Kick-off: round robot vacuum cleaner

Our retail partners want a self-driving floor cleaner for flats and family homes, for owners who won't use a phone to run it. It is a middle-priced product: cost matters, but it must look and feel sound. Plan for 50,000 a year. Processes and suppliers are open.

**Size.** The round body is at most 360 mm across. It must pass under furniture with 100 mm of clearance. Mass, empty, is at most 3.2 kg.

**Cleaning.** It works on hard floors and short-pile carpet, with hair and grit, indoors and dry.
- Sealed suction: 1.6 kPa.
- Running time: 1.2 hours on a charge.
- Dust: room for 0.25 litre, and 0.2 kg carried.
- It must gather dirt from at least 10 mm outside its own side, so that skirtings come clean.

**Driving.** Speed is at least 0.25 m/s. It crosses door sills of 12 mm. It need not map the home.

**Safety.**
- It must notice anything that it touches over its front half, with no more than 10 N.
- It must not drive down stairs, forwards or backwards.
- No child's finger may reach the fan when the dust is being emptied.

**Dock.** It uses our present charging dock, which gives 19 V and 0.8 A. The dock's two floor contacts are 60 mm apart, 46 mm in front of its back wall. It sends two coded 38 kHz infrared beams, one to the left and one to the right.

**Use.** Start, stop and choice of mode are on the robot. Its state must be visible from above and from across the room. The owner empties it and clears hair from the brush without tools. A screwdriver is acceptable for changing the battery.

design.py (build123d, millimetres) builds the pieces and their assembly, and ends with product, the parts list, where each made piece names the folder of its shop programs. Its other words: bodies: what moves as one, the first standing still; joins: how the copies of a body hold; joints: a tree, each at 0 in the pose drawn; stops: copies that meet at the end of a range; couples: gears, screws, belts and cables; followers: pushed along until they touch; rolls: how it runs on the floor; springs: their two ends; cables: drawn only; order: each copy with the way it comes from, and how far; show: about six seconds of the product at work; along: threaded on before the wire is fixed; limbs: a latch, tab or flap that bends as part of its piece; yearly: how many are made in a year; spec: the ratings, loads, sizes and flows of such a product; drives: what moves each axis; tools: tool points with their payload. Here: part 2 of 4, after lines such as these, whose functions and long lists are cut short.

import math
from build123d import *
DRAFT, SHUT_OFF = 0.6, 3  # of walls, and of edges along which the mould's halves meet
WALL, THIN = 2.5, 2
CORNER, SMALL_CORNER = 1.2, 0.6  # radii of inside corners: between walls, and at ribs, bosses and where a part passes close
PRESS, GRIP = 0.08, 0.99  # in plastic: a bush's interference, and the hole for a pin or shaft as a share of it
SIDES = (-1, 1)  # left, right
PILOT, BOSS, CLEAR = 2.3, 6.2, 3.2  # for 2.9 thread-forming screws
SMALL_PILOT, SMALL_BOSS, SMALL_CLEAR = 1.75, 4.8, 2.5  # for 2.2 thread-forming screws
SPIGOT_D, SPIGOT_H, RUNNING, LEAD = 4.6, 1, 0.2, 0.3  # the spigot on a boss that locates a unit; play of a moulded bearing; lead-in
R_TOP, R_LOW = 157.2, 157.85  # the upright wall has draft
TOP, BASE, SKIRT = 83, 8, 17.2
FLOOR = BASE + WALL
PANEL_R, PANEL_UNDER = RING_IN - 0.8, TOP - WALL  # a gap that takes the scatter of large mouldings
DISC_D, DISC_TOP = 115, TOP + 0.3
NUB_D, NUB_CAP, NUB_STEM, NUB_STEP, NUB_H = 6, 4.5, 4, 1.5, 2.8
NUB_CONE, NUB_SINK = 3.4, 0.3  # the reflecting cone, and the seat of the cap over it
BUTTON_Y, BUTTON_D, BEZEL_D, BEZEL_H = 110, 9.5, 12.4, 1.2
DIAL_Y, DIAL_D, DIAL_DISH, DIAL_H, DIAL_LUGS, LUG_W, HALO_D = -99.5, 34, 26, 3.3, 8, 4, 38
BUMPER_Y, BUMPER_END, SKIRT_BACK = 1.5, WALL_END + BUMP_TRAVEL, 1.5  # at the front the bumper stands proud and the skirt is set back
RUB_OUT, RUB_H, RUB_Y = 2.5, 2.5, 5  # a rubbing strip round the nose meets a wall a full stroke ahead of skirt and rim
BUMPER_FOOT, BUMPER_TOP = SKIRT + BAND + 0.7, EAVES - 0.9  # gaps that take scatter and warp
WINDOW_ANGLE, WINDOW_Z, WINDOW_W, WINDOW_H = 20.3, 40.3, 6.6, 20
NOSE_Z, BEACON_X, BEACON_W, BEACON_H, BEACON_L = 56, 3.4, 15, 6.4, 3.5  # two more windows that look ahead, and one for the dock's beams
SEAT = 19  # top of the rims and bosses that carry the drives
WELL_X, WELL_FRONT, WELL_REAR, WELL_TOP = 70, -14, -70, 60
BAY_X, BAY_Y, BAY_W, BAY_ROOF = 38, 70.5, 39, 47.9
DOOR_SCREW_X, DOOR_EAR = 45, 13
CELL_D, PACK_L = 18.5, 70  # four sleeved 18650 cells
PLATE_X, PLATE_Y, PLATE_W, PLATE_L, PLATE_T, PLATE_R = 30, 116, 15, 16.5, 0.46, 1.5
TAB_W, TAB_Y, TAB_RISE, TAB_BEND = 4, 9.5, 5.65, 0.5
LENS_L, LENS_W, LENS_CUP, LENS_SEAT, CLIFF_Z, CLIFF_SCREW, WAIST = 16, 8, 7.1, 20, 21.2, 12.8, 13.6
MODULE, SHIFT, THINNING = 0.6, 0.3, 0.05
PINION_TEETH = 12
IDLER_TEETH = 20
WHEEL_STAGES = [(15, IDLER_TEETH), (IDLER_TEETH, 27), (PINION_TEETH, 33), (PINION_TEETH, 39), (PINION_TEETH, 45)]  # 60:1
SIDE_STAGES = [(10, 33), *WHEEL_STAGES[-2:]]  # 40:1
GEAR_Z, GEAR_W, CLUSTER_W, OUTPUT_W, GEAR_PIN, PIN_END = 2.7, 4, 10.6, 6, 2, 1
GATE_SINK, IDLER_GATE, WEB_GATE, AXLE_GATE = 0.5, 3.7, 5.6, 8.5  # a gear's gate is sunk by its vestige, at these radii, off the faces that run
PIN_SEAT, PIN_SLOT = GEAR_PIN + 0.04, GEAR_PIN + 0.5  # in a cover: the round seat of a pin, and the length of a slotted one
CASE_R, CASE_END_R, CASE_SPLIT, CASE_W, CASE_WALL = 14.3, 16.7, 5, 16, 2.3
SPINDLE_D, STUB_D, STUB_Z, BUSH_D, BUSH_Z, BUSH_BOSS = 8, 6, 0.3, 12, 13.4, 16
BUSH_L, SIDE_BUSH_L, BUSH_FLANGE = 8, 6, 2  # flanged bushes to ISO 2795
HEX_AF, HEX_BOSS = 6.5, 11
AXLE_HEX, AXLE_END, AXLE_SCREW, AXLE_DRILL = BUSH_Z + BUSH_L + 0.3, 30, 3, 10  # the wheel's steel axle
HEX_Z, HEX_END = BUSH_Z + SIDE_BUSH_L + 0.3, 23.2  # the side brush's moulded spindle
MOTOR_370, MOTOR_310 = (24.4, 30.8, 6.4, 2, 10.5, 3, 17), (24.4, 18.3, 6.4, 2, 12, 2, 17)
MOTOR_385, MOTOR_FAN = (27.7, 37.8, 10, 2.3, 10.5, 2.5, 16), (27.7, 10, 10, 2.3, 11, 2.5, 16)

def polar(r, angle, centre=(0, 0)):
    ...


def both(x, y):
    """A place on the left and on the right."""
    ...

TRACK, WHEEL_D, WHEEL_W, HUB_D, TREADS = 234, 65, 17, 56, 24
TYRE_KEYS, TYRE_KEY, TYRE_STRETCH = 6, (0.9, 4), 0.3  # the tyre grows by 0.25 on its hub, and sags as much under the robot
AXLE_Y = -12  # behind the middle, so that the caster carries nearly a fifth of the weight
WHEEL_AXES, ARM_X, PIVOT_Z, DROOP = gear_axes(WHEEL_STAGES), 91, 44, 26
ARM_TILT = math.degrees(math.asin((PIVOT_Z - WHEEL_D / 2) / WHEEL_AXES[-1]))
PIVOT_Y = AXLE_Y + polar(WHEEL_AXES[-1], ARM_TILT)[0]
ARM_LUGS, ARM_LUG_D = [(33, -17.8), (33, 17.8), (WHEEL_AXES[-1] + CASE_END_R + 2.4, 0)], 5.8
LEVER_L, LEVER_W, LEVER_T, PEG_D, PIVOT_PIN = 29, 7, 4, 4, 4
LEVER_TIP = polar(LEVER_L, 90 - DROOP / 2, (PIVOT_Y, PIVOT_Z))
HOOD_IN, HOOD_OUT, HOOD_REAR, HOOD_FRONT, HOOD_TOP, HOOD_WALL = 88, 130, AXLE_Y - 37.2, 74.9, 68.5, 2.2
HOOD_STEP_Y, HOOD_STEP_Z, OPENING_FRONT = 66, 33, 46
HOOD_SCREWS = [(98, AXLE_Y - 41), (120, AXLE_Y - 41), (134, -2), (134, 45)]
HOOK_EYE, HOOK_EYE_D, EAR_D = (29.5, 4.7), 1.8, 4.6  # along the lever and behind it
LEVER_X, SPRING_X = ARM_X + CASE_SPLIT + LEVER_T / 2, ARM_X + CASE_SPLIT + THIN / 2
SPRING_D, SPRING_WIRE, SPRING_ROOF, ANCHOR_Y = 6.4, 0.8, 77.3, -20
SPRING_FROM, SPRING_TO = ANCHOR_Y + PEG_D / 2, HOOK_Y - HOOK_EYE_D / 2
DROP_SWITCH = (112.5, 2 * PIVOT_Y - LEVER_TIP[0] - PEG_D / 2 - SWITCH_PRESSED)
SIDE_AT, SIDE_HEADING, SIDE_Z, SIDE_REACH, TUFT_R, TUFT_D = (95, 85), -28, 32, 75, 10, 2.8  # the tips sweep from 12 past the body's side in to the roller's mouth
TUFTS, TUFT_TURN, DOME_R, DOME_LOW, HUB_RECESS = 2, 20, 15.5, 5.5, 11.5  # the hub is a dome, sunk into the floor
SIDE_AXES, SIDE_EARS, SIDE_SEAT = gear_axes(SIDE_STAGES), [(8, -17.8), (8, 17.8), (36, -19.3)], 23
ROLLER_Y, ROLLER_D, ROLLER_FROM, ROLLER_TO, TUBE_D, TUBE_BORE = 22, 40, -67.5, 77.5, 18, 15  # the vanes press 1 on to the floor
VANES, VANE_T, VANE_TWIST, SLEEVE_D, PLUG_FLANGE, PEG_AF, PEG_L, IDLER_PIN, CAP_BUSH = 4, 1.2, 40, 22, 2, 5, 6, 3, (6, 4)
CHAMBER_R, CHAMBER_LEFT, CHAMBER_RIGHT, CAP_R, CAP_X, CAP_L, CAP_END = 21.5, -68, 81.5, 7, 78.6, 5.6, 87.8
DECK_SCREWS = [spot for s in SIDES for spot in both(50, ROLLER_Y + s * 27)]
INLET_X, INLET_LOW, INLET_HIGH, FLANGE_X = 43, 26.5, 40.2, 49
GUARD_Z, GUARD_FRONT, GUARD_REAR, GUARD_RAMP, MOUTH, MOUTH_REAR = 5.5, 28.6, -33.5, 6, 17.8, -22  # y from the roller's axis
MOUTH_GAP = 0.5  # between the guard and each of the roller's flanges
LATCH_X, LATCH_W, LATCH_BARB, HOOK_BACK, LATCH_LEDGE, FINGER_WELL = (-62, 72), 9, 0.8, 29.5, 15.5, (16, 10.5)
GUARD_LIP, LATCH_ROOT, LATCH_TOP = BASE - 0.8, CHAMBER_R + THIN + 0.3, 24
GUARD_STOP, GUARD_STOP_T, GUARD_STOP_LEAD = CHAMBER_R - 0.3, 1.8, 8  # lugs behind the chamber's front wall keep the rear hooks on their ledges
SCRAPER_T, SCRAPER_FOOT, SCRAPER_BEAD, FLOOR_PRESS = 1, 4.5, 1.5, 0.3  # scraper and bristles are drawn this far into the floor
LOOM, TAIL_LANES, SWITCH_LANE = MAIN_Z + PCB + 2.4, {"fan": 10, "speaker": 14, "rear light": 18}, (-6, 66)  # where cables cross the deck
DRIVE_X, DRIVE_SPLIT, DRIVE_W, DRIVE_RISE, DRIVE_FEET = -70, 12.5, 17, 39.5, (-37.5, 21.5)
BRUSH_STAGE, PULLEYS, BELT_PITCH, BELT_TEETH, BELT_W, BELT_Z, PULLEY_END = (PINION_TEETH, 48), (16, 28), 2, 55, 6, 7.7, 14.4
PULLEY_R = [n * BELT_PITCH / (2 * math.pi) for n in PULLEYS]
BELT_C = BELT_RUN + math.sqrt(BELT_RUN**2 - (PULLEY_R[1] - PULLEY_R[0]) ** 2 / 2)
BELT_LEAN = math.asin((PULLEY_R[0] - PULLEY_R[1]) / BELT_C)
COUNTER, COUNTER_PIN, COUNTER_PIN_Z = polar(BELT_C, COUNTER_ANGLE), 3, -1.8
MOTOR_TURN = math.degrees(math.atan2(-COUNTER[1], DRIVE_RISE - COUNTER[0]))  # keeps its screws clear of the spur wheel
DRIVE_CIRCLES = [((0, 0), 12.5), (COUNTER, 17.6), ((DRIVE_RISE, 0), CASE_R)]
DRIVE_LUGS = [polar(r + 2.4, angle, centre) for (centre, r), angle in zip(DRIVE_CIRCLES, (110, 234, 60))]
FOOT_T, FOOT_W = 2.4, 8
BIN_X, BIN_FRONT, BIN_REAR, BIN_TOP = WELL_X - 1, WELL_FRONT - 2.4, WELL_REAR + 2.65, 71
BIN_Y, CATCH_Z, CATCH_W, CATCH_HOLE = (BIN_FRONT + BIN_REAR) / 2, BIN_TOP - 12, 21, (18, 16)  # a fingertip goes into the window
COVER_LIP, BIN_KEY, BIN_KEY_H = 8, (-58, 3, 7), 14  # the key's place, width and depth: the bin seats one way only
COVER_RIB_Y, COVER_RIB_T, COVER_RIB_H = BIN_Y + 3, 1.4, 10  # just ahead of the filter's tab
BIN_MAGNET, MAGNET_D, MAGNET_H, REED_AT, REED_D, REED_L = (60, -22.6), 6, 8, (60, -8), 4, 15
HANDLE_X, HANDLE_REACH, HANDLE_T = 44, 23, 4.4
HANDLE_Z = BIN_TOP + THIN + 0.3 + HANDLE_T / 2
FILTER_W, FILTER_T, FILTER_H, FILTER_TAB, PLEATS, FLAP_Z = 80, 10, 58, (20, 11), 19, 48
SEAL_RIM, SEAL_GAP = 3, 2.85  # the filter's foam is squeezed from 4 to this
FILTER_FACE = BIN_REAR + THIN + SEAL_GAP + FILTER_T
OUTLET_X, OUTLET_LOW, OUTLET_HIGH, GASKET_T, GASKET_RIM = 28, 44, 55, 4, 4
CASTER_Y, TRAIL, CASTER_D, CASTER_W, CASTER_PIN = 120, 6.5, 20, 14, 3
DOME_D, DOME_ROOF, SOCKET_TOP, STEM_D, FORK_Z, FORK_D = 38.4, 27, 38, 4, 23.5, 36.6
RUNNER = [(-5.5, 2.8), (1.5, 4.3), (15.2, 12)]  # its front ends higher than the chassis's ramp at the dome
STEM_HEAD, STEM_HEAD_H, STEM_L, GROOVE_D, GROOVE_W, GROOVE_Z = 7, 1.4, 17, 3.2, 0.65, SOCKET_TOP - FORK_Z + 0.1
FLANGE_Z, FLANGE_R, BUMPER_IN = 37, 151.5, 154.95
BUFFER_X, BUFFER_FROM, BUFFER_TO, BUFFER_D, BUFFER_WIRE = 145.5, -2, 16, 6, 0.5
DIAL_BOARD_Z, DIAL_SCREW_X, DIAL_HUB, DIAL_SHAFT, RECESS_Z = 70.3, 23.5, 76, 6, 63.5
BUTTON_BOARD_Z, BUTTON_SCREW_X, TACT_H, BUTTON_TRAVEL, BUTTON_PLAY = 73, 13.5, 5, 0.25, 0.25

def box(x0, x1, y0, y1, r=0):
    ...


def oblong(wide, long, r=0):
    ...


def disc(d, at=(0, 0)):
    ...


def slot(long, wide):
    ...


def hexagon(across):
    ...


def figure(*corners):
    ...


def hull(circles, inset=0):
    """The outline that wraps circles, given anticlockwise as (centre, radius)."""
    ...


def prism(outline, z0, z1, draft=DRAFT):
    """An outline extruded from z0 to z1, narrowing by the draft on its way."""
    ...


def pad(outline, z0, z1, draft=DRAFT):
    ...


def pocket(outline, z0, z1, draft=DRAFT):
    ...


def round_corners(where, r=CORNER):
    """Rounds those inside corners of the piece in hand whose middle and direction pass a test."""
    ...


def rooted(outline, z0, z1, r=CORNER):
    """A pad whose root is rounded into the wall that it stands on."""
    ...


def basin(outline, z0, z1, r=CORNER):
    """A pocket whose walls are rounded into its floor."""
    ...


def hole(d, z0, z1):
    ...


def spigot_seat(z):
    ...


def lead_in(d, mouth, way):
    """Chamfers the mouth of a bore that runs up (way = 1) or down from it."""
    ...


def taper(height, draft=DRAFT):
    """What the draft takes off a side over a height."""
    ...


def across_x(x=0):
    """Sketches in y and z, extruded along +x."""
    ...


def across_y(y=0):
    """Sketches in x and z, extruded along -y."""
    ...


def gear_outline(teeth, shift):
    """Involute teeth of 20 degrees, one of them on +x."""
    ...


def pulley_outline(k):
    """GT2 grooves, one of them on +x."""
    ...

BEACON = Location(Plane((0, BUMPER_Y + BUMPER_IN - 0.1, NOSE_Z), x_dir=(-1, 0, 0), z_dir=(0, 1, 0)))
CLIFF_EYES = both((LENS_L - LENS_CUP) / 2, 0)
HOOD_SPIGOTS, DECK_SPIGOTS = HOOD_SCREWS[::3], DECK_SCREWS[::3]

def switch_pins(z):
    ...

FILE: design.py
def bumper_wall(top):
    with BuildPart(mode=Mode.PRIVATE) as wall:
        with BuildSketch(Plane.XZ):
            Polygon((R_LOW - WALL, BUMPER_FOOT), (R_LOW, BUMPER_FOOT), (R_TOP, top), (BUMPER_IN + taper(top - FLANGE_Z), top), (BUMPER_IN, FLANGE_Z), align=None)
        revolve(axis=Axis.Z)
        split(bisect_by=Plane((0, BUMPER_END - BUMPER_Y, BUMPER_FOOT), z_dir=(0, 1, -taper(1))))
    return wall.part


def end_relief():
    """Leans the inner edge of the wall's two ends, where the parting climbs to the flange.."""
    cone = prism(disc(2 * (BUMPER_IN + taper(FLANGE_Z - BUMPER_FOOT, SHUT_OFF))), BUMPER_FOOT, FLANGE_Z, SHUT_OFF)
    return cone & prism(box(-2 * R_LOW, 2 * R_LOW, -2 * R_LOW, BUMPER_END - BUMPER_Y + 4), BUMPER_FOOT, FLANGE_Z, SHUT_OFF)


def rubbing_strip():
    """A crescent on the bumper's foot, which runs out toward the sides."""
    d, shoulder = 2 * (R_LOW + RUB_OUT - RUB_Y), BUMPER_FOOT + RUB_H
    strip = prism(disc(d, (0, RUB_Y)), BUMPER_FOOT, shoulder) + prism(disc(d - 2 * taper(RUB_H), (0, RUB_Y)), shoulder, shoulder + RUB_OUT + 0.5, 45)
    return strip - prism(disc(2 * R_LOW - WALL), BASE, TOP, 0)


def window_core(s, reach=5):
    x, y = polar(R_LOW, WINDOW_ANGLE, (0, BUMPER_Y))
    return across_x(s * x) * Pos(y, WINDOW_Z) * prism(oblong(WINDOW_W, WINDOW_H, 3), -s * 5, s * reach, 0)

def nose_cores(reach=5):
    """The windows of the two sensors that look ahead, and of the receivers' hood."""
    y, x = polar(R_LOW, WINDOW_ANGLE, (BUMPER_Y, 0))
    windows = [across_y(y) * Pos(*at) * prism(oblong(WINDOW_W, WINDOW_H, 3), 5, -reach, 0) for at in both(x, NOSE_Z)]
    return [*windows, BEACON * prism(oblong(BEACON_W, BEACON_H, 1.5), -1, reach, 0)]


def make_receiver_hood():
    """Two tunnels with a wall between: each receiver sees the dock on its own side. z = 0 is the bumper's inner face.."""
    with BuildPart() as hood:
        pad(oblong(BEACON_W + 1.4, BEACON_H + 1.6, 1.5), -0.1, -BEACON_L)
        pad(oblong(BEACON_W - 0.2, BEACON_H - 0.2, 1.4), -0.1, 2.2)
        with Locations(*both(BEACON_X, 0)):
            pocket(oblong(5.2, 3.6, 0.8), 2.2, -BEACON_L)
    return hood.part


def make_dial():
    """Dished ring with raised lugs; z = 0 is the top face of the lid."""
    r, dish, hub = DIAL_D / 2, DIAL_DISH / 2, DIAL_HUB - TOP
    with BuildPart() as dial:
        with BuildSketch(Plane.XZ):
            Polygon((0, 0.3), (dish, 0.3), (r - 1.2, DIAL_H - 0.4), (r - 0.6, DIAL_H - 0.4), (r, DIAL_H - 1), (r, 0.7), (r - 0.05, -2.5), (r - 1.6, -2.5),
                    (r - 1.7, 0.3), (dish + 0.6, -1.7), (0, -1.7), align=None)
        revolve(axis=Axis.Z)
        lug = figure((dish - 0.7, 0), (r - 1, 0.7), (r + 0.6, 0.7), (r + 0.6, DIAL_H - 0.8), (r - 0.3, DIAL_H), (r - 1.4, DIAL_H), (dish - 0.7, 0.5))
        with PolarLocations(0, DIAL_LUGS):
            add(across_y() * prism(lug, -LUG_W / 2, LUG_W / 2, 0))
        pad(disc(DIAL_SHAFT + 2.8), -1.7, hub)  # hub for the encoder's knurled 6 mm shaft
        hole(DIAL_SHAFT - PRESS, hub, -1.7)
    return dial.part


def make_dial_halo():
    r, foot, shoulder = HALO_D / 2, DIAL_BOARD_Z - TOP, PANEL_UNDER - TOP
    with BuildPart() as halo:
        with BuildSketch(Plane.XZ):
            Polygon((DIAL_D / 2 + 0.3, 0), (r, 0), (r, shoulder), (r + 1, shoulder), (r + 1.15, foot), (r - 0.85, foot), (r - 1, shoulder - 1.5),
                    (DIAL_D / 2 + 0.35, shoulder - 0.5), align=None)
        revolve(axis=Axis.Z)
    return halo.part


def make_button():
    """z = 0 is the top face of the front panel."""
    flange, stem = PANEL_UNDER - BUTTON_PLAY - TOP, BUTTON_BOARD_Z + TACT_H - TOP
    with BuildPart() as button:
        pad(disc(BUTTON_D + 3), flange, flange - 1.2)
        pad(disc(BUTTON_D), flange, 0)
        fillet(button.edges().sort_by(Axis.Z)[-1], 0.4)
        pocket(disc(BUTTON_D - 2.8), flange - 1.2, -1.5)
        pad(disc(2.4), -1.5, stem)
    return button.part


def make_sensor_nub():
    """A light pipe: its hollow cone turns level beams from all sides down to the receiver. z = 0 is the top of the central disc."""
    foot, mouth = PANEL_UNDER - DISC_TOP, NUB_STEP - NUB_SINK
    with BuildPart() as nub:
        pad(disc(NUB_D), 0, NUB_STEP)
        fillet(nub.edges().sort_by(Axis.Z)[-1], 0.3)
        pad(disc(NUB_STEM), 0, foot, 0)
        pocket(disc(NUB_CAP + 0.1), NUB_STEP, mouth)
        with Locations((0, 0, mouth)):
            Cone(0.1, NUB_CONE / 2, NUB_CONE / 2 - 0.1, align=(Align.CENTER, Align.CENTER, Align.MAX), mode=Mode.SUBTRACT)
        pocket(disc(1.9), foot, foot + 1.6)
    return nub.part


def make_nub_cap():
    """Keeps dust and the ceiling's light out of the cone; z as for the nub."""
    with BuildPart() as cap:
        pad(disc(NUB_CAP), NUB_STEP - NUB_SINK, NUB_H)
        fillet(cap.edges().sort_by(Axis.Z)[-1], 0.6)
    return cap.part


# ---- Underside
def make_battery_door():
    with BuildPart() as door:
        pad(oblong(2 * BAY_X - 0.5, BAY_W - 0.5, 2), FLOOR, BASE)
        for s in SIDES:
            pad(box(s * (PACK_L / 2 - 1), s * (DOOR_SCREW_X + 4), -4.3, 4.3, 1), FLOOR, DOOR_EAR)
        with Locations(*both(DOOR_SCREW_X, 0)):
            hole(CLEAR, FLOOR, DOOR_EAR)
    return door.part


def charging_plate(folded):
    """z = 0 is the chassis's underside. Two tabs pass through the floor and are folded over; a lead is soldered to one."""
    t, y = PLATE_T, TAB_Y
    with BuildPart() as plate:
        with BuildSketch(Plane.XY.offset(-t)):
            RectangleRounded(PLATE_W, PLATE_L, PLATE_R)
        extrude(amount=t)
        for s in SIDES:
            with BuildSketch(Plane.YZ):
                with BuildLine() as path:
                    rise = [(s * (y + t / 2), WALL + t / 2), (s * (y - 3), WALL + t / 2)] if folded else [(s * (y + t / 2), TAB_RISE)]
                    FilletPolyline((s * (y - 3), -t / 2), (s * (y + t / 2), -t / 2), *rise, radius=TAB_BEND + t / 2)
                trace(line_width=t)
            extrude(amount=TAB_W / 2, both=True)
    return plate.part


def make_charging_plate():
    return charging_plate(True)


def make_cliff_lens():
    """A cup each for emitter and receiver, in a black that passes infrared; z = 0 is its seat."""
    with BuildPart() as lens:
        pad(oblong(LENS_L + 2.4, LENS_W + 2.4, 2), 0, CLIFF_Z - LENS_SEAT)
        with Locations(*CLIFF_EYES):
            pad(oblong(LENS_CUP, LENS_W, 1.2), 0, -7.5)
            pocket(oblong(LENS_CUP - 2.2, LENS_W - 2.2, 0.5), CLIFF_Z - LENS_SEAT, -6.3)
    return lens.part


def make_caster_fork():
    with BuildPart() as fork:
        pad(disc(FORK_D), FORK_Z, FORK_Z + WALL)
        pad(disc(9), FORK_Z + WALL, DOME_ROOF)
        for s in SIDES:
            rooted(box(s * (CASTER_W / 2 + 0.2), s * (CASTER_W / 2 + 3), -TRAIL - 6.5, RUNNER[-1][0]), FORK_Z, RUNNER[0][1])
        pocket(disc(2 * FORK_D) - disc(FORK_D), FORK_Z, FORK_Z - CORNER, 0)
        with Locations(across_x()):  # the legs are runners, which lift the roller on to a sill
            pocket(figure(*RUNNER, (FORK_D / 2, RUNNER[-1][1]), (FORK_D / 2, 0), (RUNNER[0][0], 0)), -12, 12, 0)
            pocket(figure((-TRAIL - 1, 2.5), (-15, 2.5), (-15, 12)), -12, 12, 0)
        with Locations(across_x() * Pos(-TRAIL, CASTER_D / 2)):
            hole(CASTER_PIN * GRIP, -12, 12)
        hole(STEM_D - PRESS, FORK_Z, DOME_ROOF)
    return fork.part


def make_caster_roller():
    r, half = CASTER_D / 2, CASTER_W / 2
    with BuildPart() as roller:
        with BuildSketch(Plane.XZ):
            with BuildLine():
                ThreePointArc((r - 1.5, -half), (r, 0), (r - 1.5, half))
                Polyline((r - 1.5, half), (0, half), (0, -half), (r - 1.5, -half))
            make_face()
        revolve(axis=Axis.Z)
        for s in SIDES:
            pocket(disc(CASTER_D - 6), s * half, s)
            pad(disc(CASTER_PIN + 3.6), s, s * half)
            pocket(disc(CASTER_PIN + 0.25), s * half, 0)
    return roller.part


def make_caster_stem():
    """z = 0 is the underside of the fork."""
    with BuildPart() as stem:
        pad(disc(STEM_HEAD), -STEM_HEAD_H, 0, 0)
        pad(disc(STEM_D), 0, STEM_L, 0)
        chamfer(stem.edges().sort_by(Axis.Z)[-1], 0.4)
        pocket(disc(STEM_HEAD) - disc(GROOVE_D), GROOVE_Z, GROOVE_Z + GROOVE_W, 0)
    return stem.part


# ---- Greased gears and their cases
def pinion(teeth, shift, wide, motor, foot):
    """Pressed on until the motor's shaft meets the floor of its bore; foot is its height over the motor's face."""
    shaft, deep = motor[3], motor[4] - foot
    with BuildPart() as gear:
        extrude(gear_outline(teeth, shift), wide, dir=(0, 0, 1))
        if deep > wide:
            pad(disc(shaft + 3), wide, deep + 1.2)
        hole(shaft * GRIP, 0, deep)
        lead_in(shaft, 0, 1)
    return gear.part


PINION_Z, SIDE_PINION_Z = GEAR_Z - 0.1, GEAR_Z + CLUSTER_W - OUTPUT_W - 0.1


def make_wheel_pinion():
    return pinion(WHEEL_STAGES[0][0], 0, GEAR_W + 0.5, MOTOR_370, PINION_Z)


def make_side_pinion():
    return pinion(SIDE_STAGES[0][0], SHIFT, OUTPUT_W, MOTOR_310, SIDE_PINION_Z)


def make_brush_pinion():
    return pinion(BRUSH_STAGE[0], SHIFT, GEAR_W + 0.5, MOTOR_385, PINION_Z)


def lighten(teeth, hub, face, web, r=0):
    """Cores a wheel out between its hub and its rim; r rounds both into the web."""
    if r:
        basin(disc(MODULE * (teeth - 8)), face, web, r)
        rooted(disc(hub), web, face, r)
    else:
        pocket(disc(MODULE * (teeth - 8)), face, web)
        pad(disc(hub), web, face)


def gate_post(face):
    """Stands on the web of a wheel that is cored out from below, and takes the gate."""
    pad(disc(1.6, (WEB_GATE, 0)), face + THIN, face + GATE_SINK)


def gate_dimple(r, face, way):
    pocket(disc(2.4, (r, 0)), face, face + way * GATE_SINK, 30)


def journal_bore(pin, z0, z1):
    """A running bore, drafted from both faces."""
    for face in (z0, z1):
        pocket(disc(pin + RUNNING + taper(z1 - z0)), face, (z0 + z1) / 2)


def make_idler_gear():
    with BuildPart() as gear:
        extrude(gear_outline(IDLER_TEETH, 0), GEAR_W, dir=(0, 0, 1))
        pad(disc(GEAR_PIN + 3.4), GEAR_W, CLUSTER_W)
        gate_dimple(IDLER_GATE, 0, 1)
        journal_bore(GEAR_PIN, 0, CLUSTER_W)
    return gear.part


def cluster(teeth, shift=-SHIFT):
    with BuildPart() as gear:
        extrude(gear_outline(teeth, shift), GEAR_W, dir=(0, 0, 1))
        lighten(teeth, GEAR_PIN + 3.4, 0, THIN)
        gate_post(0)
        pad(gear_outline(PINION_TEETH, SHIFT), GEAR_W, CLUSTER_W, 0)
        journal_bore(GEAR_PIN, 0, CLUSTER_W)
    return gear.part


def make_first_cluster():
    return cluster(WHEEL_STAGES[1][1], 0)


def make_second_cluster():
    return cluster(WHEEL_STAGES[2][1])


def make_third_cluster():
    return cluster(WHEEL_STAGES[3][1])


def make_output_gear():
    """The last wheel of a side drive, with its spindle; z as in the gear case."""
    teeth, top = WHEEL_STAGES[-1][1], GEAR_Z + CLUSTER_W
    with BuildPart() as gear:
        pad(gear_outline(teeth, -SHIFT), top - OUTPUT_W, top, 0)
        lighten(teeth, 7.8, top - OUTPUT_W, top - 2.2)
        pad(disc(7.7), top - OUTPUT_W, GEAR_Z)
        pad(disc(STUB_D), GEAR_Z, STUB_Z, 0)
        chamfer(gear.edges().sort_by(Axis.Z)[0], LEAD)
        pad(disc(SPINDLE_D - RUNNING), top, HEX_Z, 0)
        pad(hexagon(HEX_AF), HEX_Z, HEX_END)
        pocket(disc(SMALL_PILOT), HEX_END, top)
        pocket(disc(3.2), STUB_Z, top - 2)
    return gear.part


def make_axle_gear():
    """The last wheel of a wheel's train, pressed on to the axle's knurl up to its shoulder; z as in the gear case."""
    teeth, top = WHEEL_STAGES[-1][1], GEAR_Z + CLUSTER_W
    with BuildPart() as gear:
        pad(gear_outline(teeth, -SHIFT), top - OUTPUT_W, top, 0)
        lighten(teeth, STUB_D + 3.2, top - OUTPUT_W, top - 2.2, THIN / 2)
        pad(disc(STUB_D + 3.1), top - OUTPUT_W, GEAR_Z)
        hole(STUB_D - PRESS, GEAR_Z, top)
        lead_in(STUB_D, top, -1)
        gate_dimple(AXLE_GATE, top, -1)
    return gear.part


def make_wheel_axle():
    """Stub, knurl, ground journal and hexagon; z as in the gear case."""
    with BuildPart() as axle:
        pad(disc(STUB_D), STUB_Z, GEAR_Z + CLUSTER_W, 0)
        chamfer(axle.edges().sort_by(Axis.Z)[0], LEAD)
        pad(disc(SPINDLE_D - 0.04), GEAR_Z + CLUSTER_W, AXLE_HEX, 0)
        pad(hexagon(HEX_AF), AXLE_HEX, AXLE_END, 0)
        hole(AXLE_SCREW, AXLE_END, AXLE_END - AXLE_DRILL + 2)
        hole(AXLE_SCREW - 0.5, AXLE_END, AXLE_END - AXLE_DRILL)
    return axle.part


def case_outline(axes, inset=0):
    return hull([((0, 0), CASE_R), ((axes[-1], 0), CASE_END_R)], inset)


def motor_holes(motor, z0, z1):
    hole(motor[2] + 0.1, z0, z1)
    with GridLocations(0, motor[6], 1, 2):
        hole(motor[5] + 0.2, z0, z1)


def case_cover(axes, motor, lugs, lug_d, screw_d, slotted=()):
    """The half that carries the motor, with the rebate of the lapped joint. The slotted pins have room along the train, and none across it."""
    with BuildPart(mode=Mode.PRIVATE) as cover:
        pad(case_outline(axes), CASE_SPLIT, 0)
        with Locations(*lugs):
            pad(disc(lug_d), CASE_SPLIT, CASE_SPLIT - FOOT_T)
            hole(screw_d, CASE_SPLIT - FOOT_T, CASE_SPLIT)
        pocket(case_outline(axes, THIN), CASE_SPLIT, CASE_WALL)
        pocket(case_outline(axes, 1), CASE_SPLIT, CASE_SPLIT - 1.2)
        for k, x in enumerate(axes[1:-1], 1):
            with Locations((x, 0)):
                pad(disc(5), CASE_WALL, GEAR_Z - 0.1)
                seat, mouth = (slot(PIN_SLOT + more, PIN_SEAT + more) if k in slotted else disc(PIN_SEAT + more) for more in (0, 2 * LEAD))
                pocket(seat, PIN_END - 0.1, GEAR_Z, 0)
                pocket(mouth, GEAR_Z - 0.1, GEAR_Z - 0.1 - LEAD * 1.8, 30)
        with Locations((axes[-1], 0)):
            pad(disc(9), CASE_WALL, GEAR_Z - 0.1)
            hole(STUB_D + RUNNING, 0, GEAR_Z)
            lead_in(STUB_D + RUNNING, GEAR_Z - 0.1, -1)
        motor_holes(motor, 0, CASE_WALL)
    return cover.part


def case_tray(axes, bush):
    """The half that holds the gear pins and the spindle's bush, whose flange stops on the boss."""
    end = BUSH_Z + bush - BUSH_FLANGE
    with BuildPart(mode=Mode.PRIVATE) as tray:
        pad(case_outline(axes), CASE_SPLIT, CASE_W)
        pad(case_outline(axes, 1.1), CASE_SPLIT, CASE_SPLIT - 1.1)
        basin(case_outline(axes, THIN), CASE_SPLIT - 1.1, CASE_W - CASE_WALL, SMALL_CORNER)
        with Locations(*[(x, 0) for x in axes[1:-1]]):
            pad(disc(5), CASE_W - CASE_WALL, BUSH_Z)
            hole(GEAR_PIN * GRIP, BUSH_Z, CASE_W - PIN_END)
        with Locations((axes[-1], 0)):
            pad(disc(BUSH_BOSS), CASE_W, end)
            hole(BUSH_D - PRESS, BUSH_Z, end)
            lead_in(BUSH_D, end, -1)
    return tray.part


# ---- Wheel modules
def make_wheel_gear_cover():
    with BuildPart() as cover:
        add(case_cover(WHEEL_AXES, MOTOR_370, ARM_LUGS, ARM_LUG_D, SMALL_CLEAR, slotted=(1, 3, 4)))  # the second pin alone sets it lengthwise
        pad(disc(2 * CASE_R - 0.2), 0, -4)  # the collar is the arm's inner pivot
        pocket(disc(MOTOR_370[0] + 0.4), -4, 0)
    return cover.part


def wheel_arm(s):
    end = HOOD_OUT - HOOD_WALL - ARM_X - 0.6
    with BuildPart() as arm:
        add(case_tray(WHEEL_AXES, BUSH_L))
        with Locations(*ARM_LUGS):
            pad(disc(ARM_LUG_D), CASE_SPLIT, CASE_SPLIT + 9.2)
            pocket(disc(SMALL_PILOT), CASE_SPLIT, CASE_SPLIT + 7.8)
        rooted(disc(8.6), CASE_W, end)
        pocket(disc(PIVOT_PIN + 0.35), end, CASE_W)
        with Locations(Rot(0, 0, -s * (90 + DROOP / 2 + ARM_TILT))):  # lever, with the peg for the drop switch and the eye for the spring's hook
            pad(box(CASE_R - 1.5, LEVER_L, -LEVER_W / 2, LEVER_W / 2) + disc(LEVER_W, (LEVER_L, 0)), CASE_SPLIT, CASE_SPLIT + LEVER_T)
            pad(disc(PEG_D, (LEVER_L, 0)), CASE_SPLIT + LEVER_T, CASE_SPLIT + 13)
            eye = (HOOK_EYE[0], s * HOOK_EYE[1])
            pad(disc(EAR_D, eye) + box(eye[0] - EAR_D / 2, eye[0] + EAR_D / 2, 0, eye[1]), CASE_SPLIT, CASE_SPLIT + THIN)
            pocket(disc(HOOK_EYE_D, eye), CASE_SPLIT + THIN, CASE_SPLIT, 0)
            pocket(disc(1.6, (LEVER_L, 0)), CASE_SPLIT, CASE_SPLIT + LEVER_T + 1)
    return arm.part


def make_left_arm():
    return wheel_arm(-1)


def make_right_arm():
    return wheel_arm(1)


def collar_slot():
    corners = [(PIVOT_Y + e * (CASE_R + 0.05 + taper(PIVOT_Z - z, SHUT_OFF)), z) for e, z in ((-1, SEAT - 1), (1, SEAT - 1), (1, PIVOT_Z), (-1, PIVOT_Z))]
    return across_x() * prism(figure(*corners) + disc(2 * CASE_R + 0.1, (PIVOT_Y, PIVOT_Z)), HOOD_IN - 3, HOOD_IN + 4, 0)


def hood_step():
    """The room that the side drive takes under the hood's front."""
    return prism(box(HOOD_IN - 3, HOOD_OUT + 5, HOOD_STEP_Y - 0.6, HOOD_FRONT + 3), SEAT - 1, HOOD_STEP_Z, SHUT_OFF)


def make_right_wheel_housing():
    roof, stop_y = HOOD_TOP - THIN, AXLE_Y - 5
    stop_z = WHEEL_D / 2 + math.sqrt((CASE_END_R - 0.02) ** 2 - (stop_y - AXLE_Y + 1.8) ** 2)
    droop_stop = PIVOT_Y - (HOOD_TOP - PIVOT_Z) * math.tan(math.radians(DROOP / 2)) - LEVER_W / 2 / math.cos(math.radians(DROOP / 2))
    with BuildPart() as housing:
        pad(box(HOOD_IN, HOOD_OUT, HOOD_REAR, HOOD_FRONT, 6), SEAT, HOOD_TOP)
        pad(box(HOOD_OUT - 2, HOOD_OUT + 1.8, PIVOT_Y - 5, PIVOT_Y + 5, 1), SEAT, PIVOT_Z + 5)
        for x, y in HOOD_SCREWS:
            pad(box(x - 4, x + 4, y - 4, y + 5, 2) if y < HOOD_REAR else box(x - 5, x + 4, y - 4, y + 4, 2), SEAT, SEAT + WALL)
        basin(box(HOOD_IN + HOOD_WALL, HOOD_OUT - HOOD_WALL, HOOD_REAR + HOOD_WALL, HOOD_FRONT - HOOD_WALL, 3.8), SEAT, roof, THIN / 2)
        add([collar_slot(), hood_step()], mode=Mode.SUBTRACT)
        with Locations(*HOOD_SCREWS):
            hole(CLEAR, SEAT, SEAT + WALL)
        with Locations(*HOOD_SPIGOTS):
            spigot_seat(SEAT)
        with Locations(across_x() * Pos(PIVOT_Y, PIVOT_Z)):
            hole(PIVOT_PIN * GRIP, HOOD_OUT - 4, HOOD_OUT + 3)
        pocket(box(LEVER_X - 2.6, LEVER_X + 11.7, droop_stop, LEVER_TIP[0] + 4.3), roof, HOOD_TOP, 0)  # its rear end stops the drop
        pad(box(LEVER_X - 1.2, LEVER_X + 1.2, stop_y - 6, stop_y + 2), roof, stop_z)  # the arm rides on this rib
        pad(disc(PEG_D, (SPRING_X, ANCHOR_Y)), HOOD_TOP, SPRING_ROOF - 0.5)  # for the spring's other hook
        with Locations(DROP_SWITCH):
            switch_pins(HOOD_TOP)
    return housing.part


def make_left_wheel_housing():
    with BuildPart() as housing:
        add(make_right_wheel_housing().mirror(Plane.YZ))
    return housing.part


def tyre_keys(s):
    """The keys on one half of the rim. Those of the other half lie between them, so the tyre can neither turn nor slide off."""
    high, wide = TYRE_KEY
    key = prism(box(HUB_D / 2 - 1, HUB_D / 2 + high, -wide / 2, wide / 2), 0, s * WHEEL_W / 2)
    return [Rot(0, 0, (k + (s > 0) / 2) * 360 / TYRE_KEYS) * key for k in range(TYRE_KEYS)]


def make_wheel_hub():
    """z = 0 is the middle of the tread, +z outboard."""
    half, web = WHEEL_W / 2, (-0.8, 1.6)
    mouth, seat = (ARM_X + z - TRACK / 2 for z in (AXLE_HEX + 0.1, AXLE_END))
    with BuildPart() as hub:
        for s in SIDES:
            pad(disc(HUB_D), 0, s * half)
            add(tyre_keys(s))
        for s, face in zip(SIDES, web):
            basin(disc(HUB_D - 4.2), s * half, face)
        with PolarLocations(0, TYRE_KEYS):
            pad(box(4.5, HUB_D / 2 - 1.5, -0.8, 0.8), web[1], seat + THIN - 0.5)
        rooted(disc(HEX_BOSS + 0.6), web[1], seat + THIN)
        rooted(disc(BUSH_BOSS + 4.4), web[0], -half - 0.8)  # hair labyrinth round the bush
        basin(disc(BUSH_BOSS + 1.2), -half - 0.8, web[0], SMALL_CORNER)
        rooted(disc(HEX_BOSS + 0.6), web[0], mouth, SMALL_CORNER)
        pocket(hexagon(HEX_AF + 2 * taper(seat - mouth) + 0.02), mouth, seat)
        hole(AXLE_SCREW + 0.2, seat, seat + THIN)
    return hub.part


def make_tyre():
    half, bore = WHEEL_W / 2, HUB_D / 2 - TYRE_STRETCH
    with BuildPart() as tyre:
        with BuildSketch(Plane.XZ):
            Polygon((bore, 0), (bore - 0.1, -half), (WHEEL_D / 2 - 1, -half), (WHEEL_D / 2, -half + 1), (WHEEL_D / 2, half - 1),
                    (WHEEL_D / 2 - 1, half), (bore - 0.1, half), align=None)
        revolve(axis=Axis.Z)
        for s in SIDES:
            with PolarLocations(WHEEL_D / 2, TREADS, s * 90 / TREADS):
                pocket(oblong(4, 3.4), s * half, s * 0.8, 0)
            with PolarLocations(0, TYRE_KEYS, (s > 0) * 180 / TYRE_KEYS):
                pocket(box(bore - 1, HUB_D / 2 + TYRE_KEY[0], -TYRE_KEY[1] / 2, TYRE_KEY[1] / 2), 0, s * half, 0)
    return tyre.part


def spring_tube(d, wire, length):
    with BuildPart() as spring:
        with BuildSketch():
            Circle(d / 2)
            Circle(d / 2 - wire, mode=Mode.SUBTRACT)
        extrude(amount=length)
    return spring.part


def make_suspension_spring():
    return spring_tube(SPRING_D, SPRING_WIRE, SPRING_TO - SPRING_FROM)


def make_bumper_spring():
    return spring_tube(BUFFER_D, BUFFER_WIRE, BUFFER_TO - BUFFER_FROM)


# ---- Side brushes
def make_side_gear_cover():
    with BuildPart() as cover:
        add(case_cover(SIDE_AXES, MOTOR_310, SIDE_EARS, 7.2, CLEAR))
    return cover.part


def make_side_gear_case():
    with BuildPart() as case:
        add(case_tray(SIDE_AXES, SIDE_BUSH_L))
        with Locations(*SIDE_EARS):
            pad(disc(7.2), CASE_SPLIT, SIDE_Z - SIDE_SEAT)
            pocket(disc(CLEAR + 0.1), SIDE_Z - SIDE_SEAT, CASE_SPLIT)
    return case.part


def make_side_brush_hub():
    """A dome that rides over edges, with the screw's head sunk in it. z = 0 is the end of the spindle, +z down."""
    spindle = SIDE_Z - HEX_END
    top, edge, low = spindle - HUB_RECESS + 0.8, spindle - BASE - 0.2, spindle - DOME_LOW
    with BuildPart() as hub:
        with BuildSketch(Plane.XZ):
            Polygon((0, low), (6, low), (DOME_R, edge), (DOME_R - 0.1, top), (DOME_R - 1.6, top), (DOME_R - 1.7, edge - 1.2), (5, low - 1.6), (0, low - 1.6), align=None)
        revolve(axis=Axis.Z)
        pad(disc(HEX_BOSS), low - 1, HEX_Z - HEX_END + 0.1)
        pocket(hexagon(HEX_AF + 0.1), HEX_Z - HEX_END + 0.1, 0)
        with PolarLocations(TUFT_R, TUFTS):
            for outline, root in ((box(-5, 0, -0.8, 0.8), low - 1.4), (box(0, 4.5, -0.8, 0.8), edge), (disc(TUFT_D + 2.8), edge + 0.65)):  # socket, tied to boss and rim
                pad(outline, root, top)
            hole(TUFT_D + 0.06, top + 1, low)
        pocket(disc(4.8), low, low - 1.9)
        hole(SMALL_CLEAR, 0, low)
    return hub.part


def make_bristle_tuft():
    """z as for the hub; the root stands over the origin. Free, the tips hang 2 lower: the floor bends them up."""
    floor = SIDE_Z - HEX_END
    with BuildPart() as tuft:
        pad(disc(TUFT_D), floor - HUB_RECESS + 1.8, floor - DOME_LOW - 0.1, 0)
        for fan in (-4, -2, 0, 2, 4):
            root, tip = Vector(0, fan / 6, floor - DOME_LOW - 0.6), Vector(*polar(SIDE_REACH - TUFT_R, fan), floor + FLOOR_PRESS - 0.3)
            add(Solid.make_cylinder(0.3, (tip - root).length, Plane(root, z_dir=tip - root)))
    return tuft.part


# ---- Main brush
def roller_room(r, x0, x1):
    """The upper half of a cylinder about the roller, its ends drafted."""
    drum = across_x() * prism(disc(2 * r, (ROLLER_Y, SEAT)), x0, x1, 0)
    return drum & prism(box(x0, x1, ROLLER_Y - 2 * r, ROLLER_Y + 2 * r), SEAT, SEAT + 2 * r)


def throat(reach=0):
    outline = box(-INLET_X, INLET_X, INLET_LOW, INLET_HIGH, 3)
    return across_y(WELL_FRONT) * (prism(outline, reach, 0, 0) if reach else prism(outline, 0, WELL_FRONT - ROLLER_Y + 4))


def make_brush_deck():
    with BuildPart() as deck:
        add(roller_room(CHAMBER_R + WALL, CHAMBER_LEFT - 1.8, CHAMBER_RIGHT + THIN))
        add(roller_room(CAP_R + THIN, CHAMBER_RIGHT, CAP_END))
        pad(box(-INLET_X - 2.3, INLET_X + 2.3, WELL_FRONT + 1, ROLLER_Y), SEAT, INLET_HIGH + WALL)
        pad(box(-FLANGE_X, FLANGE_X, WELL_FRONT - 1, WELL_FRONT + WALL), SEAT, WELL_TOP)
        split(bisect_by=Plane((0, WELL_FRONT, 0), z_dir=(0, 1, 0)))
        round_corners(lambda at, way: abs(at.X) < FLANGE_X and at.Y < ROLLER_Y - 10)
        for x, y in DECK_SCREWS:
            pad(box(x - 4, x + 4, y + math.copysign(3.6, y - ROLLER_Y), ROLLER_Y, 2), SEAT, SEAT + WALL)
        with Locations(*DECK_SCREWS):
            hole(CLEAR, SEAT, SEAT + WALL)
        with Locations(*DECK_SPIGOTS):
            spigot_seat(SEAT)
        for x, lanes, z, wide in ((INLET_X + 1, list(TAIL_LANES.values()), LOOM, 2.6), (1 - INLET_X, SWITCH_LANE[:1], SWITCH_LANE[1], 3.2)):  # cable combs
            pad(box(x - 1, x + 1, lanes[0] - 3.5, lanes[-1] + 3.5), INLET_HIGH + 0.8, z + WALL)
            with Locations(*[(x, y) for y in lanes]):
                pocket(oblong(4, wide), z + WALL, z - 1.2)
        add([roller_room(CHAMBER_R, CHAMBER_LEFT, CHAMBER_RIGHT), throat()], mode=Mode.SUBTRACT)
        round_corners(lambda at, way: at.Z > SEAT + CHAMBER_R - 1 and abs(at.X) > FLANGE_X + 10)
        basin(box(-INLET_X, INLET_X, WELL_FRONT + 2.3, ROLLER_Y - CHAMBER_R - 1.6), SEAT, INLET_LOW - THIN)
        with Locations(across_x() * Pos(ROLLER_Y, SEAT)):
            hole(2 * CAP_R + 0.1, CHAMBER_RIGHT - 1, CAP_END)
            hole(9, CHAMBER_LEFT - 3, CHAMBER_LEFT + 1)
    return deck.part


def make_brush_gear_case():
    wall = 2.2
    with BuildPart() as case:
        pad(hull(DRIVE_CIRCLES), DRIVE_SPLIT, 0)
        with Locations(*DRIVE_LUGS):
            pad(disc(5.8), DRIVE_SPLIT, DRIVE_SPLIT - 7)
            pocket(disc(SMALL_PILOT), DRIVE_SPLIT, DRIVE_SPLIT - 5.5)
        pad(box(0, FOOT_T, DRIVE_FEET[0] - 3.6, DRIVE_FEET[1] + 3.6), DRIVE_SPLIT, DRIVE_SPLIT - FOOT_W)
        pad(figure((1, -10), (1, DRIVE_FEET[0] + 4.5), (16, -29), (16, -20)), DRIVE_SPLIT, DRIVE_SPLIT - 1.8)
        pad(hull(DRIVE_CIRCLES, 1.1), DRIVE_SPLIT, DRIVE_SPLIT + 1.1)
        pocket(hull(DRIVE_CIRCLES, THIN), DRIVE_SPLIT + 1.1, wall)
        pad(disc(19.4), wall, 6)  # seat of the 688 bearing, with room for its adhesive
        pocket(disc(16.2), 6, 1)
        hole(13, 0, 1)
        with Locations(COUNTER):
            pad(disc(6), wall, GEAR_Z - 0.1)
            pad(disc(6.4), 0, COUNTER_PIN_Z - 1)
            hole(COUNTER_PIN * GRIP, COUNTER_PIN_Z, GEAR_Z)
        with Locations(Location((DRIVE_RISE, 0), MOTOR_TURN)):
            motor_holes(MOTOR_385, 0, wall)
        with Locations(*[across_x() * Pos(y, DRIVE_SPLIT - FOOT_W / 2) for y in DRIVE_FEET]):
            hole(CLEAR, -1, FOOT_T + 1)
            spigot_seat(0)
    return case.part


def make_brush_gear_cover():
    with BuildPart() as cover:
        pad(hull(DRIVE_CIRCLES), DRIVE_SPLIT, DRIVE_W)
        with Locations(*DRIVE_LUGS):
            pad(disc(5.8), DRIVE_SPLIT, DRIVE_SPLIT + THIN)
            hole(SMALL_CLEAR, DRIVE_SPLIT, DRIVE_SPLIT + THIN)
        pocket(hull(DRIVE_CIRCLES, THIN), DRIVE_SPLIT, DRIVE_W - THIN)
        pocket(hull(DRIVE_CIRCLES, 1), DRIVE_SPLIT, DRIVE_SPLIT + 1.2)
        for at, d, end in ((COUNTER, COUNTER_PIN + 0.04, DRIVE_W - 0.7), ((0, 0), 7.2, DRIVE_W)):
            with Locations(at):
                pad(disc(d + 3), DRIVE_W - THIN, PULLEY_END + 0.15)
                hole(d, PULLEY_END, end)
    return cover.part

def make_counter_pulley():
    """Spur wheel and small GT2 pulley in one; z as in the gear case."""
    with BuildPart() as pulley:
        pad(gear_outline(BRUSH_STAGE[1], -SHIFT), GEAR_Z, GEAR_Z + GEAR_W, 0)
        lighten(BRUSH_STAGE[1], COUNTER_PIN + 3.6, GEAR_Z, GEAR_Z + THIN)
        gate_post(GEAR_Z)
        pad(pulley_outline(0), GEAR_Z + GEAR_W, PULLEY_END, 0)
        journal_bore(COUNTER_PIN, GEAR_Z, PULLEY_END)
    return pulley.part


def make_roller_pulley():
    with BuildPart() as pulley:
        pad(disc(2 * PULLEY_R[1] + 2), BELT_Z - 1.2, BELT_Z - 0.2, 0)
        pad(pulley_outline(1), BELT_Z - 0.2, PULLEY_END, 0)
        pocket(disc(12.6), PULLEY_END, BELT_Z + 1)
        pad(disc(8.4), BELT_Z + 1, PULLEY_END)
        pad(disc(7), PULLEY_END, DRIVE_W - 0.3, 0)
        pad(disc(10), BELT_Z - 1.2, 6, 0)
        pad(disc(8 + PRESS), 6, 0.2)
        pocket(hexagon(PEG_AF + 0.2), 0.2, 4.4)  # socket for the roller's peg
        pocket(disc(4), DRIVE_W - 0.3, 6.2)
    return pulley.part


def belt_point(s, h):
    """The point s along the belt, clockwise from the top of the small pulley, and h outside its pitch line."""
    (r1, r2), a = PULLEY_R, BELT_LEAN
    run = BELT_C * math.cos(a)
    if s < run:
        return (r1 + h) * math.sin(a) + s * math.cos(a), (r1 + h) * math.cos(a) - s * math.sin(a)
    s -= run
    if s < r2 * (math.pi - 2 * a):
        return polar(r2 + h, math.degrees(math.pi / 2 - a - s / r2), (BELT_C, 0))
    s -= r2 * (math.pi - 2 * a)
    if s < run:
        return BELT_C + (r2 + h) * math.sin(a) - s * math.cos(a), -(r2 + h) * math.cos(a) - s * math.sin(a)
    return polar(r1 + h, math.degrees(a - math.pi / 2 - (s - run) / r1))


def make_timing_belt():
    half = [(0.216, -0.96), (0.481, -0.725), (0.68, -0.254)]  # GT2 tooth
    tooth = [(-u, h) for u, h in half[::-1]] + half
    with BuildPart() as belt:
        with BuildSketch():
            add(hull([((0, 0), PULLEY_R[0]), ((BELT_C, 0), PULLEY_R[1])], -0.376))
            add(figure(*[belt_point((k + 0.5) * BELT_PITCH + u, h) for k in range(BELT_TEETH) for u, h in tooth]), mode=Mode.SUBTRACT)
        extrude(amount=BELT_W)
    return belt.part


ROLLER_L = ROLLER_TO - ROLLER_FROM - 2 * PLUG_FLANGE
ROLLER_MIDDLE = (ROLLER_FROM + ROLLER_TO) / 2


def make_roller_tube():
    with BuildPart() as tube:
        with BuildSketch():
            Circle(TUBE_D / 2)
            Circle(TUBE_BORE / 2, mode=Mode.SUBTRACT)
        extrude(amount=ROLLER_L / 2, both=True)
    return tube.part


def make_roller_sleeve():
    """Rubber vanes in a chevron, which draws dust to the middle."""
    with BuildPart() as sleeve:
        Cylinder(SLEEVE_D / 2, ROLLER_L)
        vane = box(SLEEVE_D / 2 - 1, ROLLER_D / 2, -VANE_T / 2, VANE_T / 2)
        half = Solid.extrude_linear_with_rotation(vane, (0, 0, 0), (0, 0, ROLLER_L / 2 - 0.5), VANE_TWIST)
        with PolarLocations(0, VANES, 45 - VANE_TWIST / 2):
            add(half.fuse(half.mirror(Plane.XY)))
        hole(TUBE_D - 0.4, -ROLLER_L / 2, ROLLER_L / 2)  # stretched over the tube
    return sleeve.part


def roller_plug():
    """z = 0 is the end of the tube, +z into it."""
    with BuildPart(mode=Mode.PRIVATE) as plug:
        pad(disc(SLEEVE_D + 2), 0, -PLUG_FLANGE)
        pad(disc(TUBE_BORE - 0.03), 0, 9)
        pocket(disc(TUBE_BORE - 3.2), 9, 0)
    return plug.part


def make_drive_plug():
    with BuildPart() as plug:
        add(roller_plug())
        pad(hexagon(PEG_AF), -PLUG_FLANGE, -PLUG_FLANGE - PEG_L)
        pocket(disc(2.2), 0, -PEG_L)
    return plug.part


def make_idler_plug():
    with BuildPart() as plug:
        add(roller_plug())
        pad(disc(6.6), 0, 6)
        hole(IDLER_PIN * GRIP, -PLUG_FLANGE, 4.6)
    return plug.part


def make_roller_cap():
    """Round on top for the deck, flat below for the guard; y is up, z = 0 the face toward the roller."""
    with BuildPart() as cap:
        pad(disc(2 * CAP_R) + box(-CAP_R, CAP_R, BASE - SEAT, 0), CAP_L, CAP_L / 2, 0)
        pad(disc(2 * CAP_R) + box(-CAP_R, CAP_R, BASE - SEAT, 0), 0, CAP_L / 2, 0)
        pocket(disc(2 * CAP_R - 3.6) + box(-CAP_R + 1.8, CAP_R - 1.8, BASE - SEAT + 1.8, 0), CAP_L, THIN)
        pad(disc(8.8), THIN, CAP_L)
        hole(CAP_BUSH[0] - PRESS, 0, CAP_BUSH[1])  # the bush is shut in between this shoulder and the felt washer
        pocket(disc(CAP_BUSH[0] + 0.3), 0, 1.1, 5)
        hole(IDLER_PIN + 1, CAP_BUSH[1], CAP_L)
    return cap.part


def make_felt_washer():
    with BuildPart() as washer:
        pad(disc(2 * CAP_R), 0, 1, 0)
        hole(IDLER_PIN, 0, 1)
    return washer.part


def scraper_section():
    """In y from the roller's axis, and z: the blade, and the foot with its bead, which lie between guard and chassis."""
    y, t, heel = MOUTH_REAR, SCRAPER_T, MOUTH_REAR - SCRAPER_FOOT
    return [(y + t, BASE), (heel, BASE), (heel, BASE - SCRAPER_BEAD), (heel + 1.5, BASE - SCRAPER_BEAD), (heel + 1.5, BASE - t), (y, BASE - t), (y, -FLOOR_PRESS), (y + t, -FLOOR_PRESS)]


def make_brush_guard():
    """y = 0 is the roller's axis. All four barbs are square: a finger presses each front latch back, and the guard swings down off its rear hooks."""
    left, right, half, lip = CHAMBER_LEFT - 1.5, HOOD_IN + 1.5, LATCH_W / 2, GUARD_LIP
    with BuildPart() as guard:
        pad(box(left, right, GUARD_REAR, GUARD_FRONT), BASE, lip)
        with BuildSketch(Plane.XY.offset(lip)):  # ramps, for sills
            add(box(left + taper(0.8), right - taper(0.8), GUARD_REAR + taper(0.8), GUARD_FRONT - taper(0.8)))
        with BuildSketch(Plane.XY.offset(GUARD_Z)):
            add(box(left + 0.2, right - 2.5, GUARD_REAR + GUARD_RAMP, GUARD_FRONT - GUARD_RAMP))
        loft(ruled=True)
        pocket(box(ROLLER_FROM - MOUTH_GAP, ROLLER_TO + MOUTH_GAP, MOUTH_REAR, MOUTH, 1), GUARD_Z, BASE, 0)
        add(across_x() * prism(figure(*scraper_section()), ROLLER_MIDDLE - ROLLER_L / 2 - 0.1, ROLLER_MIDDLE + ROLLER_L / 2 + 0.1, 0), mode=Mode.SUBTRACT)
        pad(box(CAP_X + CAP_L + 0.2, CAP_X + CAP_L + 2.2, -CAP_R + 1, CAP_R - 1), BASE, BASE + 6)  # keeps the roller on its peg
        edge = -HOOK_BACK - 0.1 - taper(SEAT - FLOOR)
        barb = Pos(edge, SEAT + 0.05) * figure((1.2, 0), (-LATCH_BARB, 0), (-LATCH_BARB, 0.6), (0.55, 3.4), (1.2, 3.4))
        root, face, top = LATCH_ROOT, GUARD_FRONT, LATCH_TOP
        latch = figure((root, BASE), (root + 0.2, top - 1), (root + 1, top), (face - 1.8, top), (face - 1, top - 1), (face - 0.1, LATCH_LEDGE + 4),
                       (face + 0.1 + LATCH_BARB, LATCH_LEDGE + 0.7), (face + 0.1 + LATCH_BARB, LATCH_LEDGE + 0.05), (face, LATCH_LEDGE + 0.05), (face - 0.1, lip),
                       (face - 1.2, lip), (face - 1.4, LATCH_LEDGE + 2), (face - 2.2, top - 1.3), (root + 1.45, top - 1.3), (root + 1.25, BASE))
        with Locations(*[(x, 0) for x in LATCH_X]):
            pad(box(-half, half, -HOOK_BACK + 0.1, -HOOK_BACK + 1.45), BASE, SEAT + 3.45)
            add(across_x() * prism(barb, -half + 0.5, half - 0.5, 0))
            pocket(box(-half - 1.2, half + 1.2, root + 1.25, face + 1), GUARD_Z, BASE, 0)
            add(across_x() * prism(latch, -half, half, 0) & prism(box(-half, half, 0, 40), lip, top + 1, SHUT_OFF))
            pad(box(-half, half, GUARD_STOP - GUARD_STOP_T, GUARD_STOP), BASE, FLOOR, GUARD_STOP_LEAD)
    return guard.part


def flat(outline, thickness):
    with BuildPart() as sheet:
        extrude(outline, thickness, dir=(0, 0, 1))
    return sheet.part


def make_scraper():
    """A length of rubber profile; x is forward and y up."""
    return flat(figure(*scraper_section()), ROLLER_L)


# ---- Bin
def bin_windows(reach=1):
    """The inlet, the outlet and the two catches of the cover, each with the way that its core leaves."""
    inlet = across_y(BIN_FRONT) * prism(box(-INLET_X, INLET_X, INLET_LOW, INLET_HIGH, 3), 3, -reach, 0)
    outlet = across_y(BIN_REAR) * prism(box(-OUTLET_X, OUTLET_X, OUTLET_LOW, OUTLET_HIGH, 3), -3, reach, 0)
    catch = box(BIN_Y - CATCH_HOLE[0] / 2, BIN_Y + CATCH_HOLE[0] / 2, CATCH_Z - CATCH_HOLE[1], CATCH_Z)
    catches = [(across_x(s * BIN_X) * prism(catch, -s * 2.6, s * reach, 0), "+X" if s > 0 else "-X") for s in SIDES]
    return [(inlet, "+Y"), (outlet, "-Y"), *catches]


def make_dust_bin():
    with BuildPart() as dust_bin:
        pad(box(-BIN_X, BIN_X, BIN_REAR, BIN_FRONT, 5), BIN_TOP, FLOOR)
        chamfer(dust_bin.faces().sort_by(Axis.Z)[0].edges(), 1.2)
        basin(box(-BIN_X + THIN, BIN_X - THIN, BIN_REAR + THIN, BIN_FRONT - THIN, 3), BIN_TOP, FLOOR + THIN, THIN / 2)
        lip = FILTER_FACE + taper(BIN_TOP - FLOOR - THIN) + 0.02
        for s in SIDES:  # guides of the filter, which press its foot on to its seal
            x = FILTER_W / 2 + 0.1
            pad(box(s * x, s * (x + WALL), BIN_REAR + 1, lip + 3.1) + box(s * (x - 3), s * (x + 1), lip, lip + 3.1), FLOOR + THIN, OUTLET_HIGH)
            mouth = figure((lip - 0.5, OUTLET_HIGH - 7), (lip + 1.5, OUTLET_HIGH), (lip - 0.5, OUTLET_HIGH))  # leads the filter in
            add(across_x() * prism(mouth, s * (x - 4), s * (x + taper(OUTLET_HIGH - FLOOR)), 0), mode=Mode.SUBTRACT)
        round_corners(lambda at, way: abs(at.X) > FILTER_W / 2 + 1 or at.Y > lip + 3 or at.Y < BIN_REAR + 3, SMALL_CORNER)  # not where the filter's frame lies
        x, wide, deep = BIN_KEY  # groove for the well's key, and the seat of the magnet that tells the bin is in
        pad(box(x - wide / 2 - 1 - THIN, x + wide / 2 + 1 + THIN, BIN_FRONT - deep - 1 - THIN, BIN_FRONT - 1.2), FLOOR + THIN, FLOOR + BIN_KEY_H + 1 + THIN)
        round_corners(lambda at, way: at.Y > BIN_Y, SMALL_CORNER)
        pocket(box(x - wide / 2 - 1, x + wide / 2 + 1, BIN_FRONT - deep - 1, BIN_FRONT + 1), FLOOR, FLOOR + BIN_KEY_H + 1)
        with Locations(BIN_MAGNET):
            rooted(disc(MAGNET_D + 3.6), FLOOR + THIN, FLOOR + MAGNET_H + 0.3 + 1.6, SMALL_CORNER)
            pad(box(-1, 1, 0, 5), FLOOR + THIN, FLOOR + MAGNET_H + 0.3 + 1.6)
            pocket(disc(MAGNET_D + 0.25), FLOOR, FLOOR + MAGNET_H + 0.3)
        add([core for core, way in bin_windows()], mode=Mode.SUBTRACT)
    return dust_bin.part


def make_bin_cover():
    inner = BIN_X - THIN - 0.15
    with BuildPart() as cover:
        pad(box(-BIN_X, BIN_X, BIN_REAR, BIN_FRONT, 5), BIN_TOP, BIN_TOP + THIN)
        lip = figure((0, 0), (-0.08, 2 - COVER_LIP), (-0.9, -COVER_LIP), (-1.9, -COVER_LIP), (-2, 0))  # enters before the wedge bears
        add(across_x() * Pos(BIN_FRONT - THIN - 0.1, BIN_TOP) * prism(lip, -inner, inner, 0) & prism(box(4 - inner, inner - 4, BIN_REAR, BIN_FRONT), BIN_TOP, CATCH_Z))
        with Locations(*both(FILTER_W / 4, BIN_FRONT - THIN)):  # on a reversed cover these ribs land on the filter
            pad(box(-0.75, 0.75, -9, -1.2), BIN_TOP, BIN_TOP - COVER_LIP)
        with Locations((0, COVER_RIB_Y)):  # keeps the cover flat under the handle's pull, and so its catches in their windows
            pad(oblong(2 * (inner - 5), COVER_RIB_T), BIN_TOP, BIN_TOP - COVER_RIB_H)
        wedge = figure((0.02, 0), (0.06, -3), (1.2, -6), (1.9, -6), (2, 0))  # presses the filter's head on to its seal
        for s in SIDES:
            add(across_x() * Pos(FILTER_FACE, BIN_TOP) * prism(wedge, s * (FILTER_TAB[0] / 2 + 1.5), s * FILTER_W / 2, 0))
        barb = Pos(inner, CATCH_Z) * figure((-1, 0), (0.75, 0), (0.62, -10), (-0.4, -14), (-1, -14))  # a finger presses it in through its window
        with Locations(*[Location((0, BIN_Y), (0, 0, turn)) for turn in (0, 180)]):
            pad(box(inner - 1.8, inner, -CATCH_W / 2, CATCH_W / 2), BIN_TOP, CATCH_Z - CATCH_HOLE[1] - 1)
            add(across_y() * prism(barb, 0.5 - CATCH_HOLE[0] / 2, CATCH_HOLE[0] / 2 - 0.5, 0))
            pad(box(inner - 1.5, inner, CATCH_W / 2 + 1.5, (BIN_FRONT - BIN_REAR) / 2 - 5), BIN_TOP, BIN_TOP - 3)
            pad(box(inner - 1.5, inner, -CATCH_W / 2 - 1.5, -(BIN_FRONT - BIN_REAR) / 2 + 5), BIN_TOP, BIN_TOP - 3)
            pad(box(HANDLE_X + 0.2, HANDLE_X + 2.8, -3.5, 3.5), BIN_TOP + THIN, HANDLE_Z + 2.8)
            add(across_x() * prism(disc(2.15, (0, HANDLE_Z)), HANDLE_X, HANDLE_X + 4, 0), mode=Mode.SUBTRACT)
        round_corners(lambda at, way: abs(at.Z - BIN_TOP) < 0.1 and abs(at.X) < inner - 1.7 and FILTER_FACE + 1.9 < at.Y < BIN_FRONT - 2 * THIN, SMALL_CORNER)  # not where bin and filter bear
        with Locations(*[(0, BIN_Y + s * (HANDLE_REACH - HANDLE_T / 2)) for s in SIDES]):  # the folded handle lies on these
            pad(oblong(20, THIN), BIN_TOP + THIN, HANDLE_Z - HANDLE_T / 2)
    return cover.part


def make_bin_handle():
    """x is its hinge line."""
    with BuildPart() as handle:
        with BuildSketch():
            add(box(-HANDLE_X, HANDLE_X, -HANDLE_REACH, HANDLE_REACH, 12))
            add(box(-HANDLE_X + 5, HANDLE_X - 5, -HANDLE_REACH + HANDLE_T, HANDLE_REACH, 8), mode=Mode.SUBTRACT)
            split(bisect_by=Plane.XZ)
        extrude(amount=HANDLE_T / 2, both=True)
        for s in SIDES:
            with Locations(across_x()):
                pad(disc(HANDLE_T), s * (HANDLE_X - 5), s * HANDLE_X, 0)
                hole(2 * GRIP, s * (HANDLE_X - 5), s * HANDLE_X)
    return handle.part


def make_inlet_flap():
    return flat(box(-INLET_X - 3, INLET_X + 3, -24, 0, 3), 0.5)


def gasket(half, high):
    return flat(oblong(2 * (half + GASKET_RIM), high + 2 * GASKET_RIM, 5) - oblong(2 * half, high, 3), GASKET_T)


def make_inlet_gasket():
    return gasket(INLET_X, INLET_HIGH - INLET_LOW)


def make_outlet_gasket():
    return gasket(OUTLET_X, OUTLET_HIGH - OUTLET_LOW - 1)


def make_filter_seal():
    return flat(oblong(FILTER_W, FILTER_H, 1) - oblong(FILTER_W - 2 * SEAL_RIM, FILTER_H - 2 * SEAL_RIM, 1), GASKET_T)
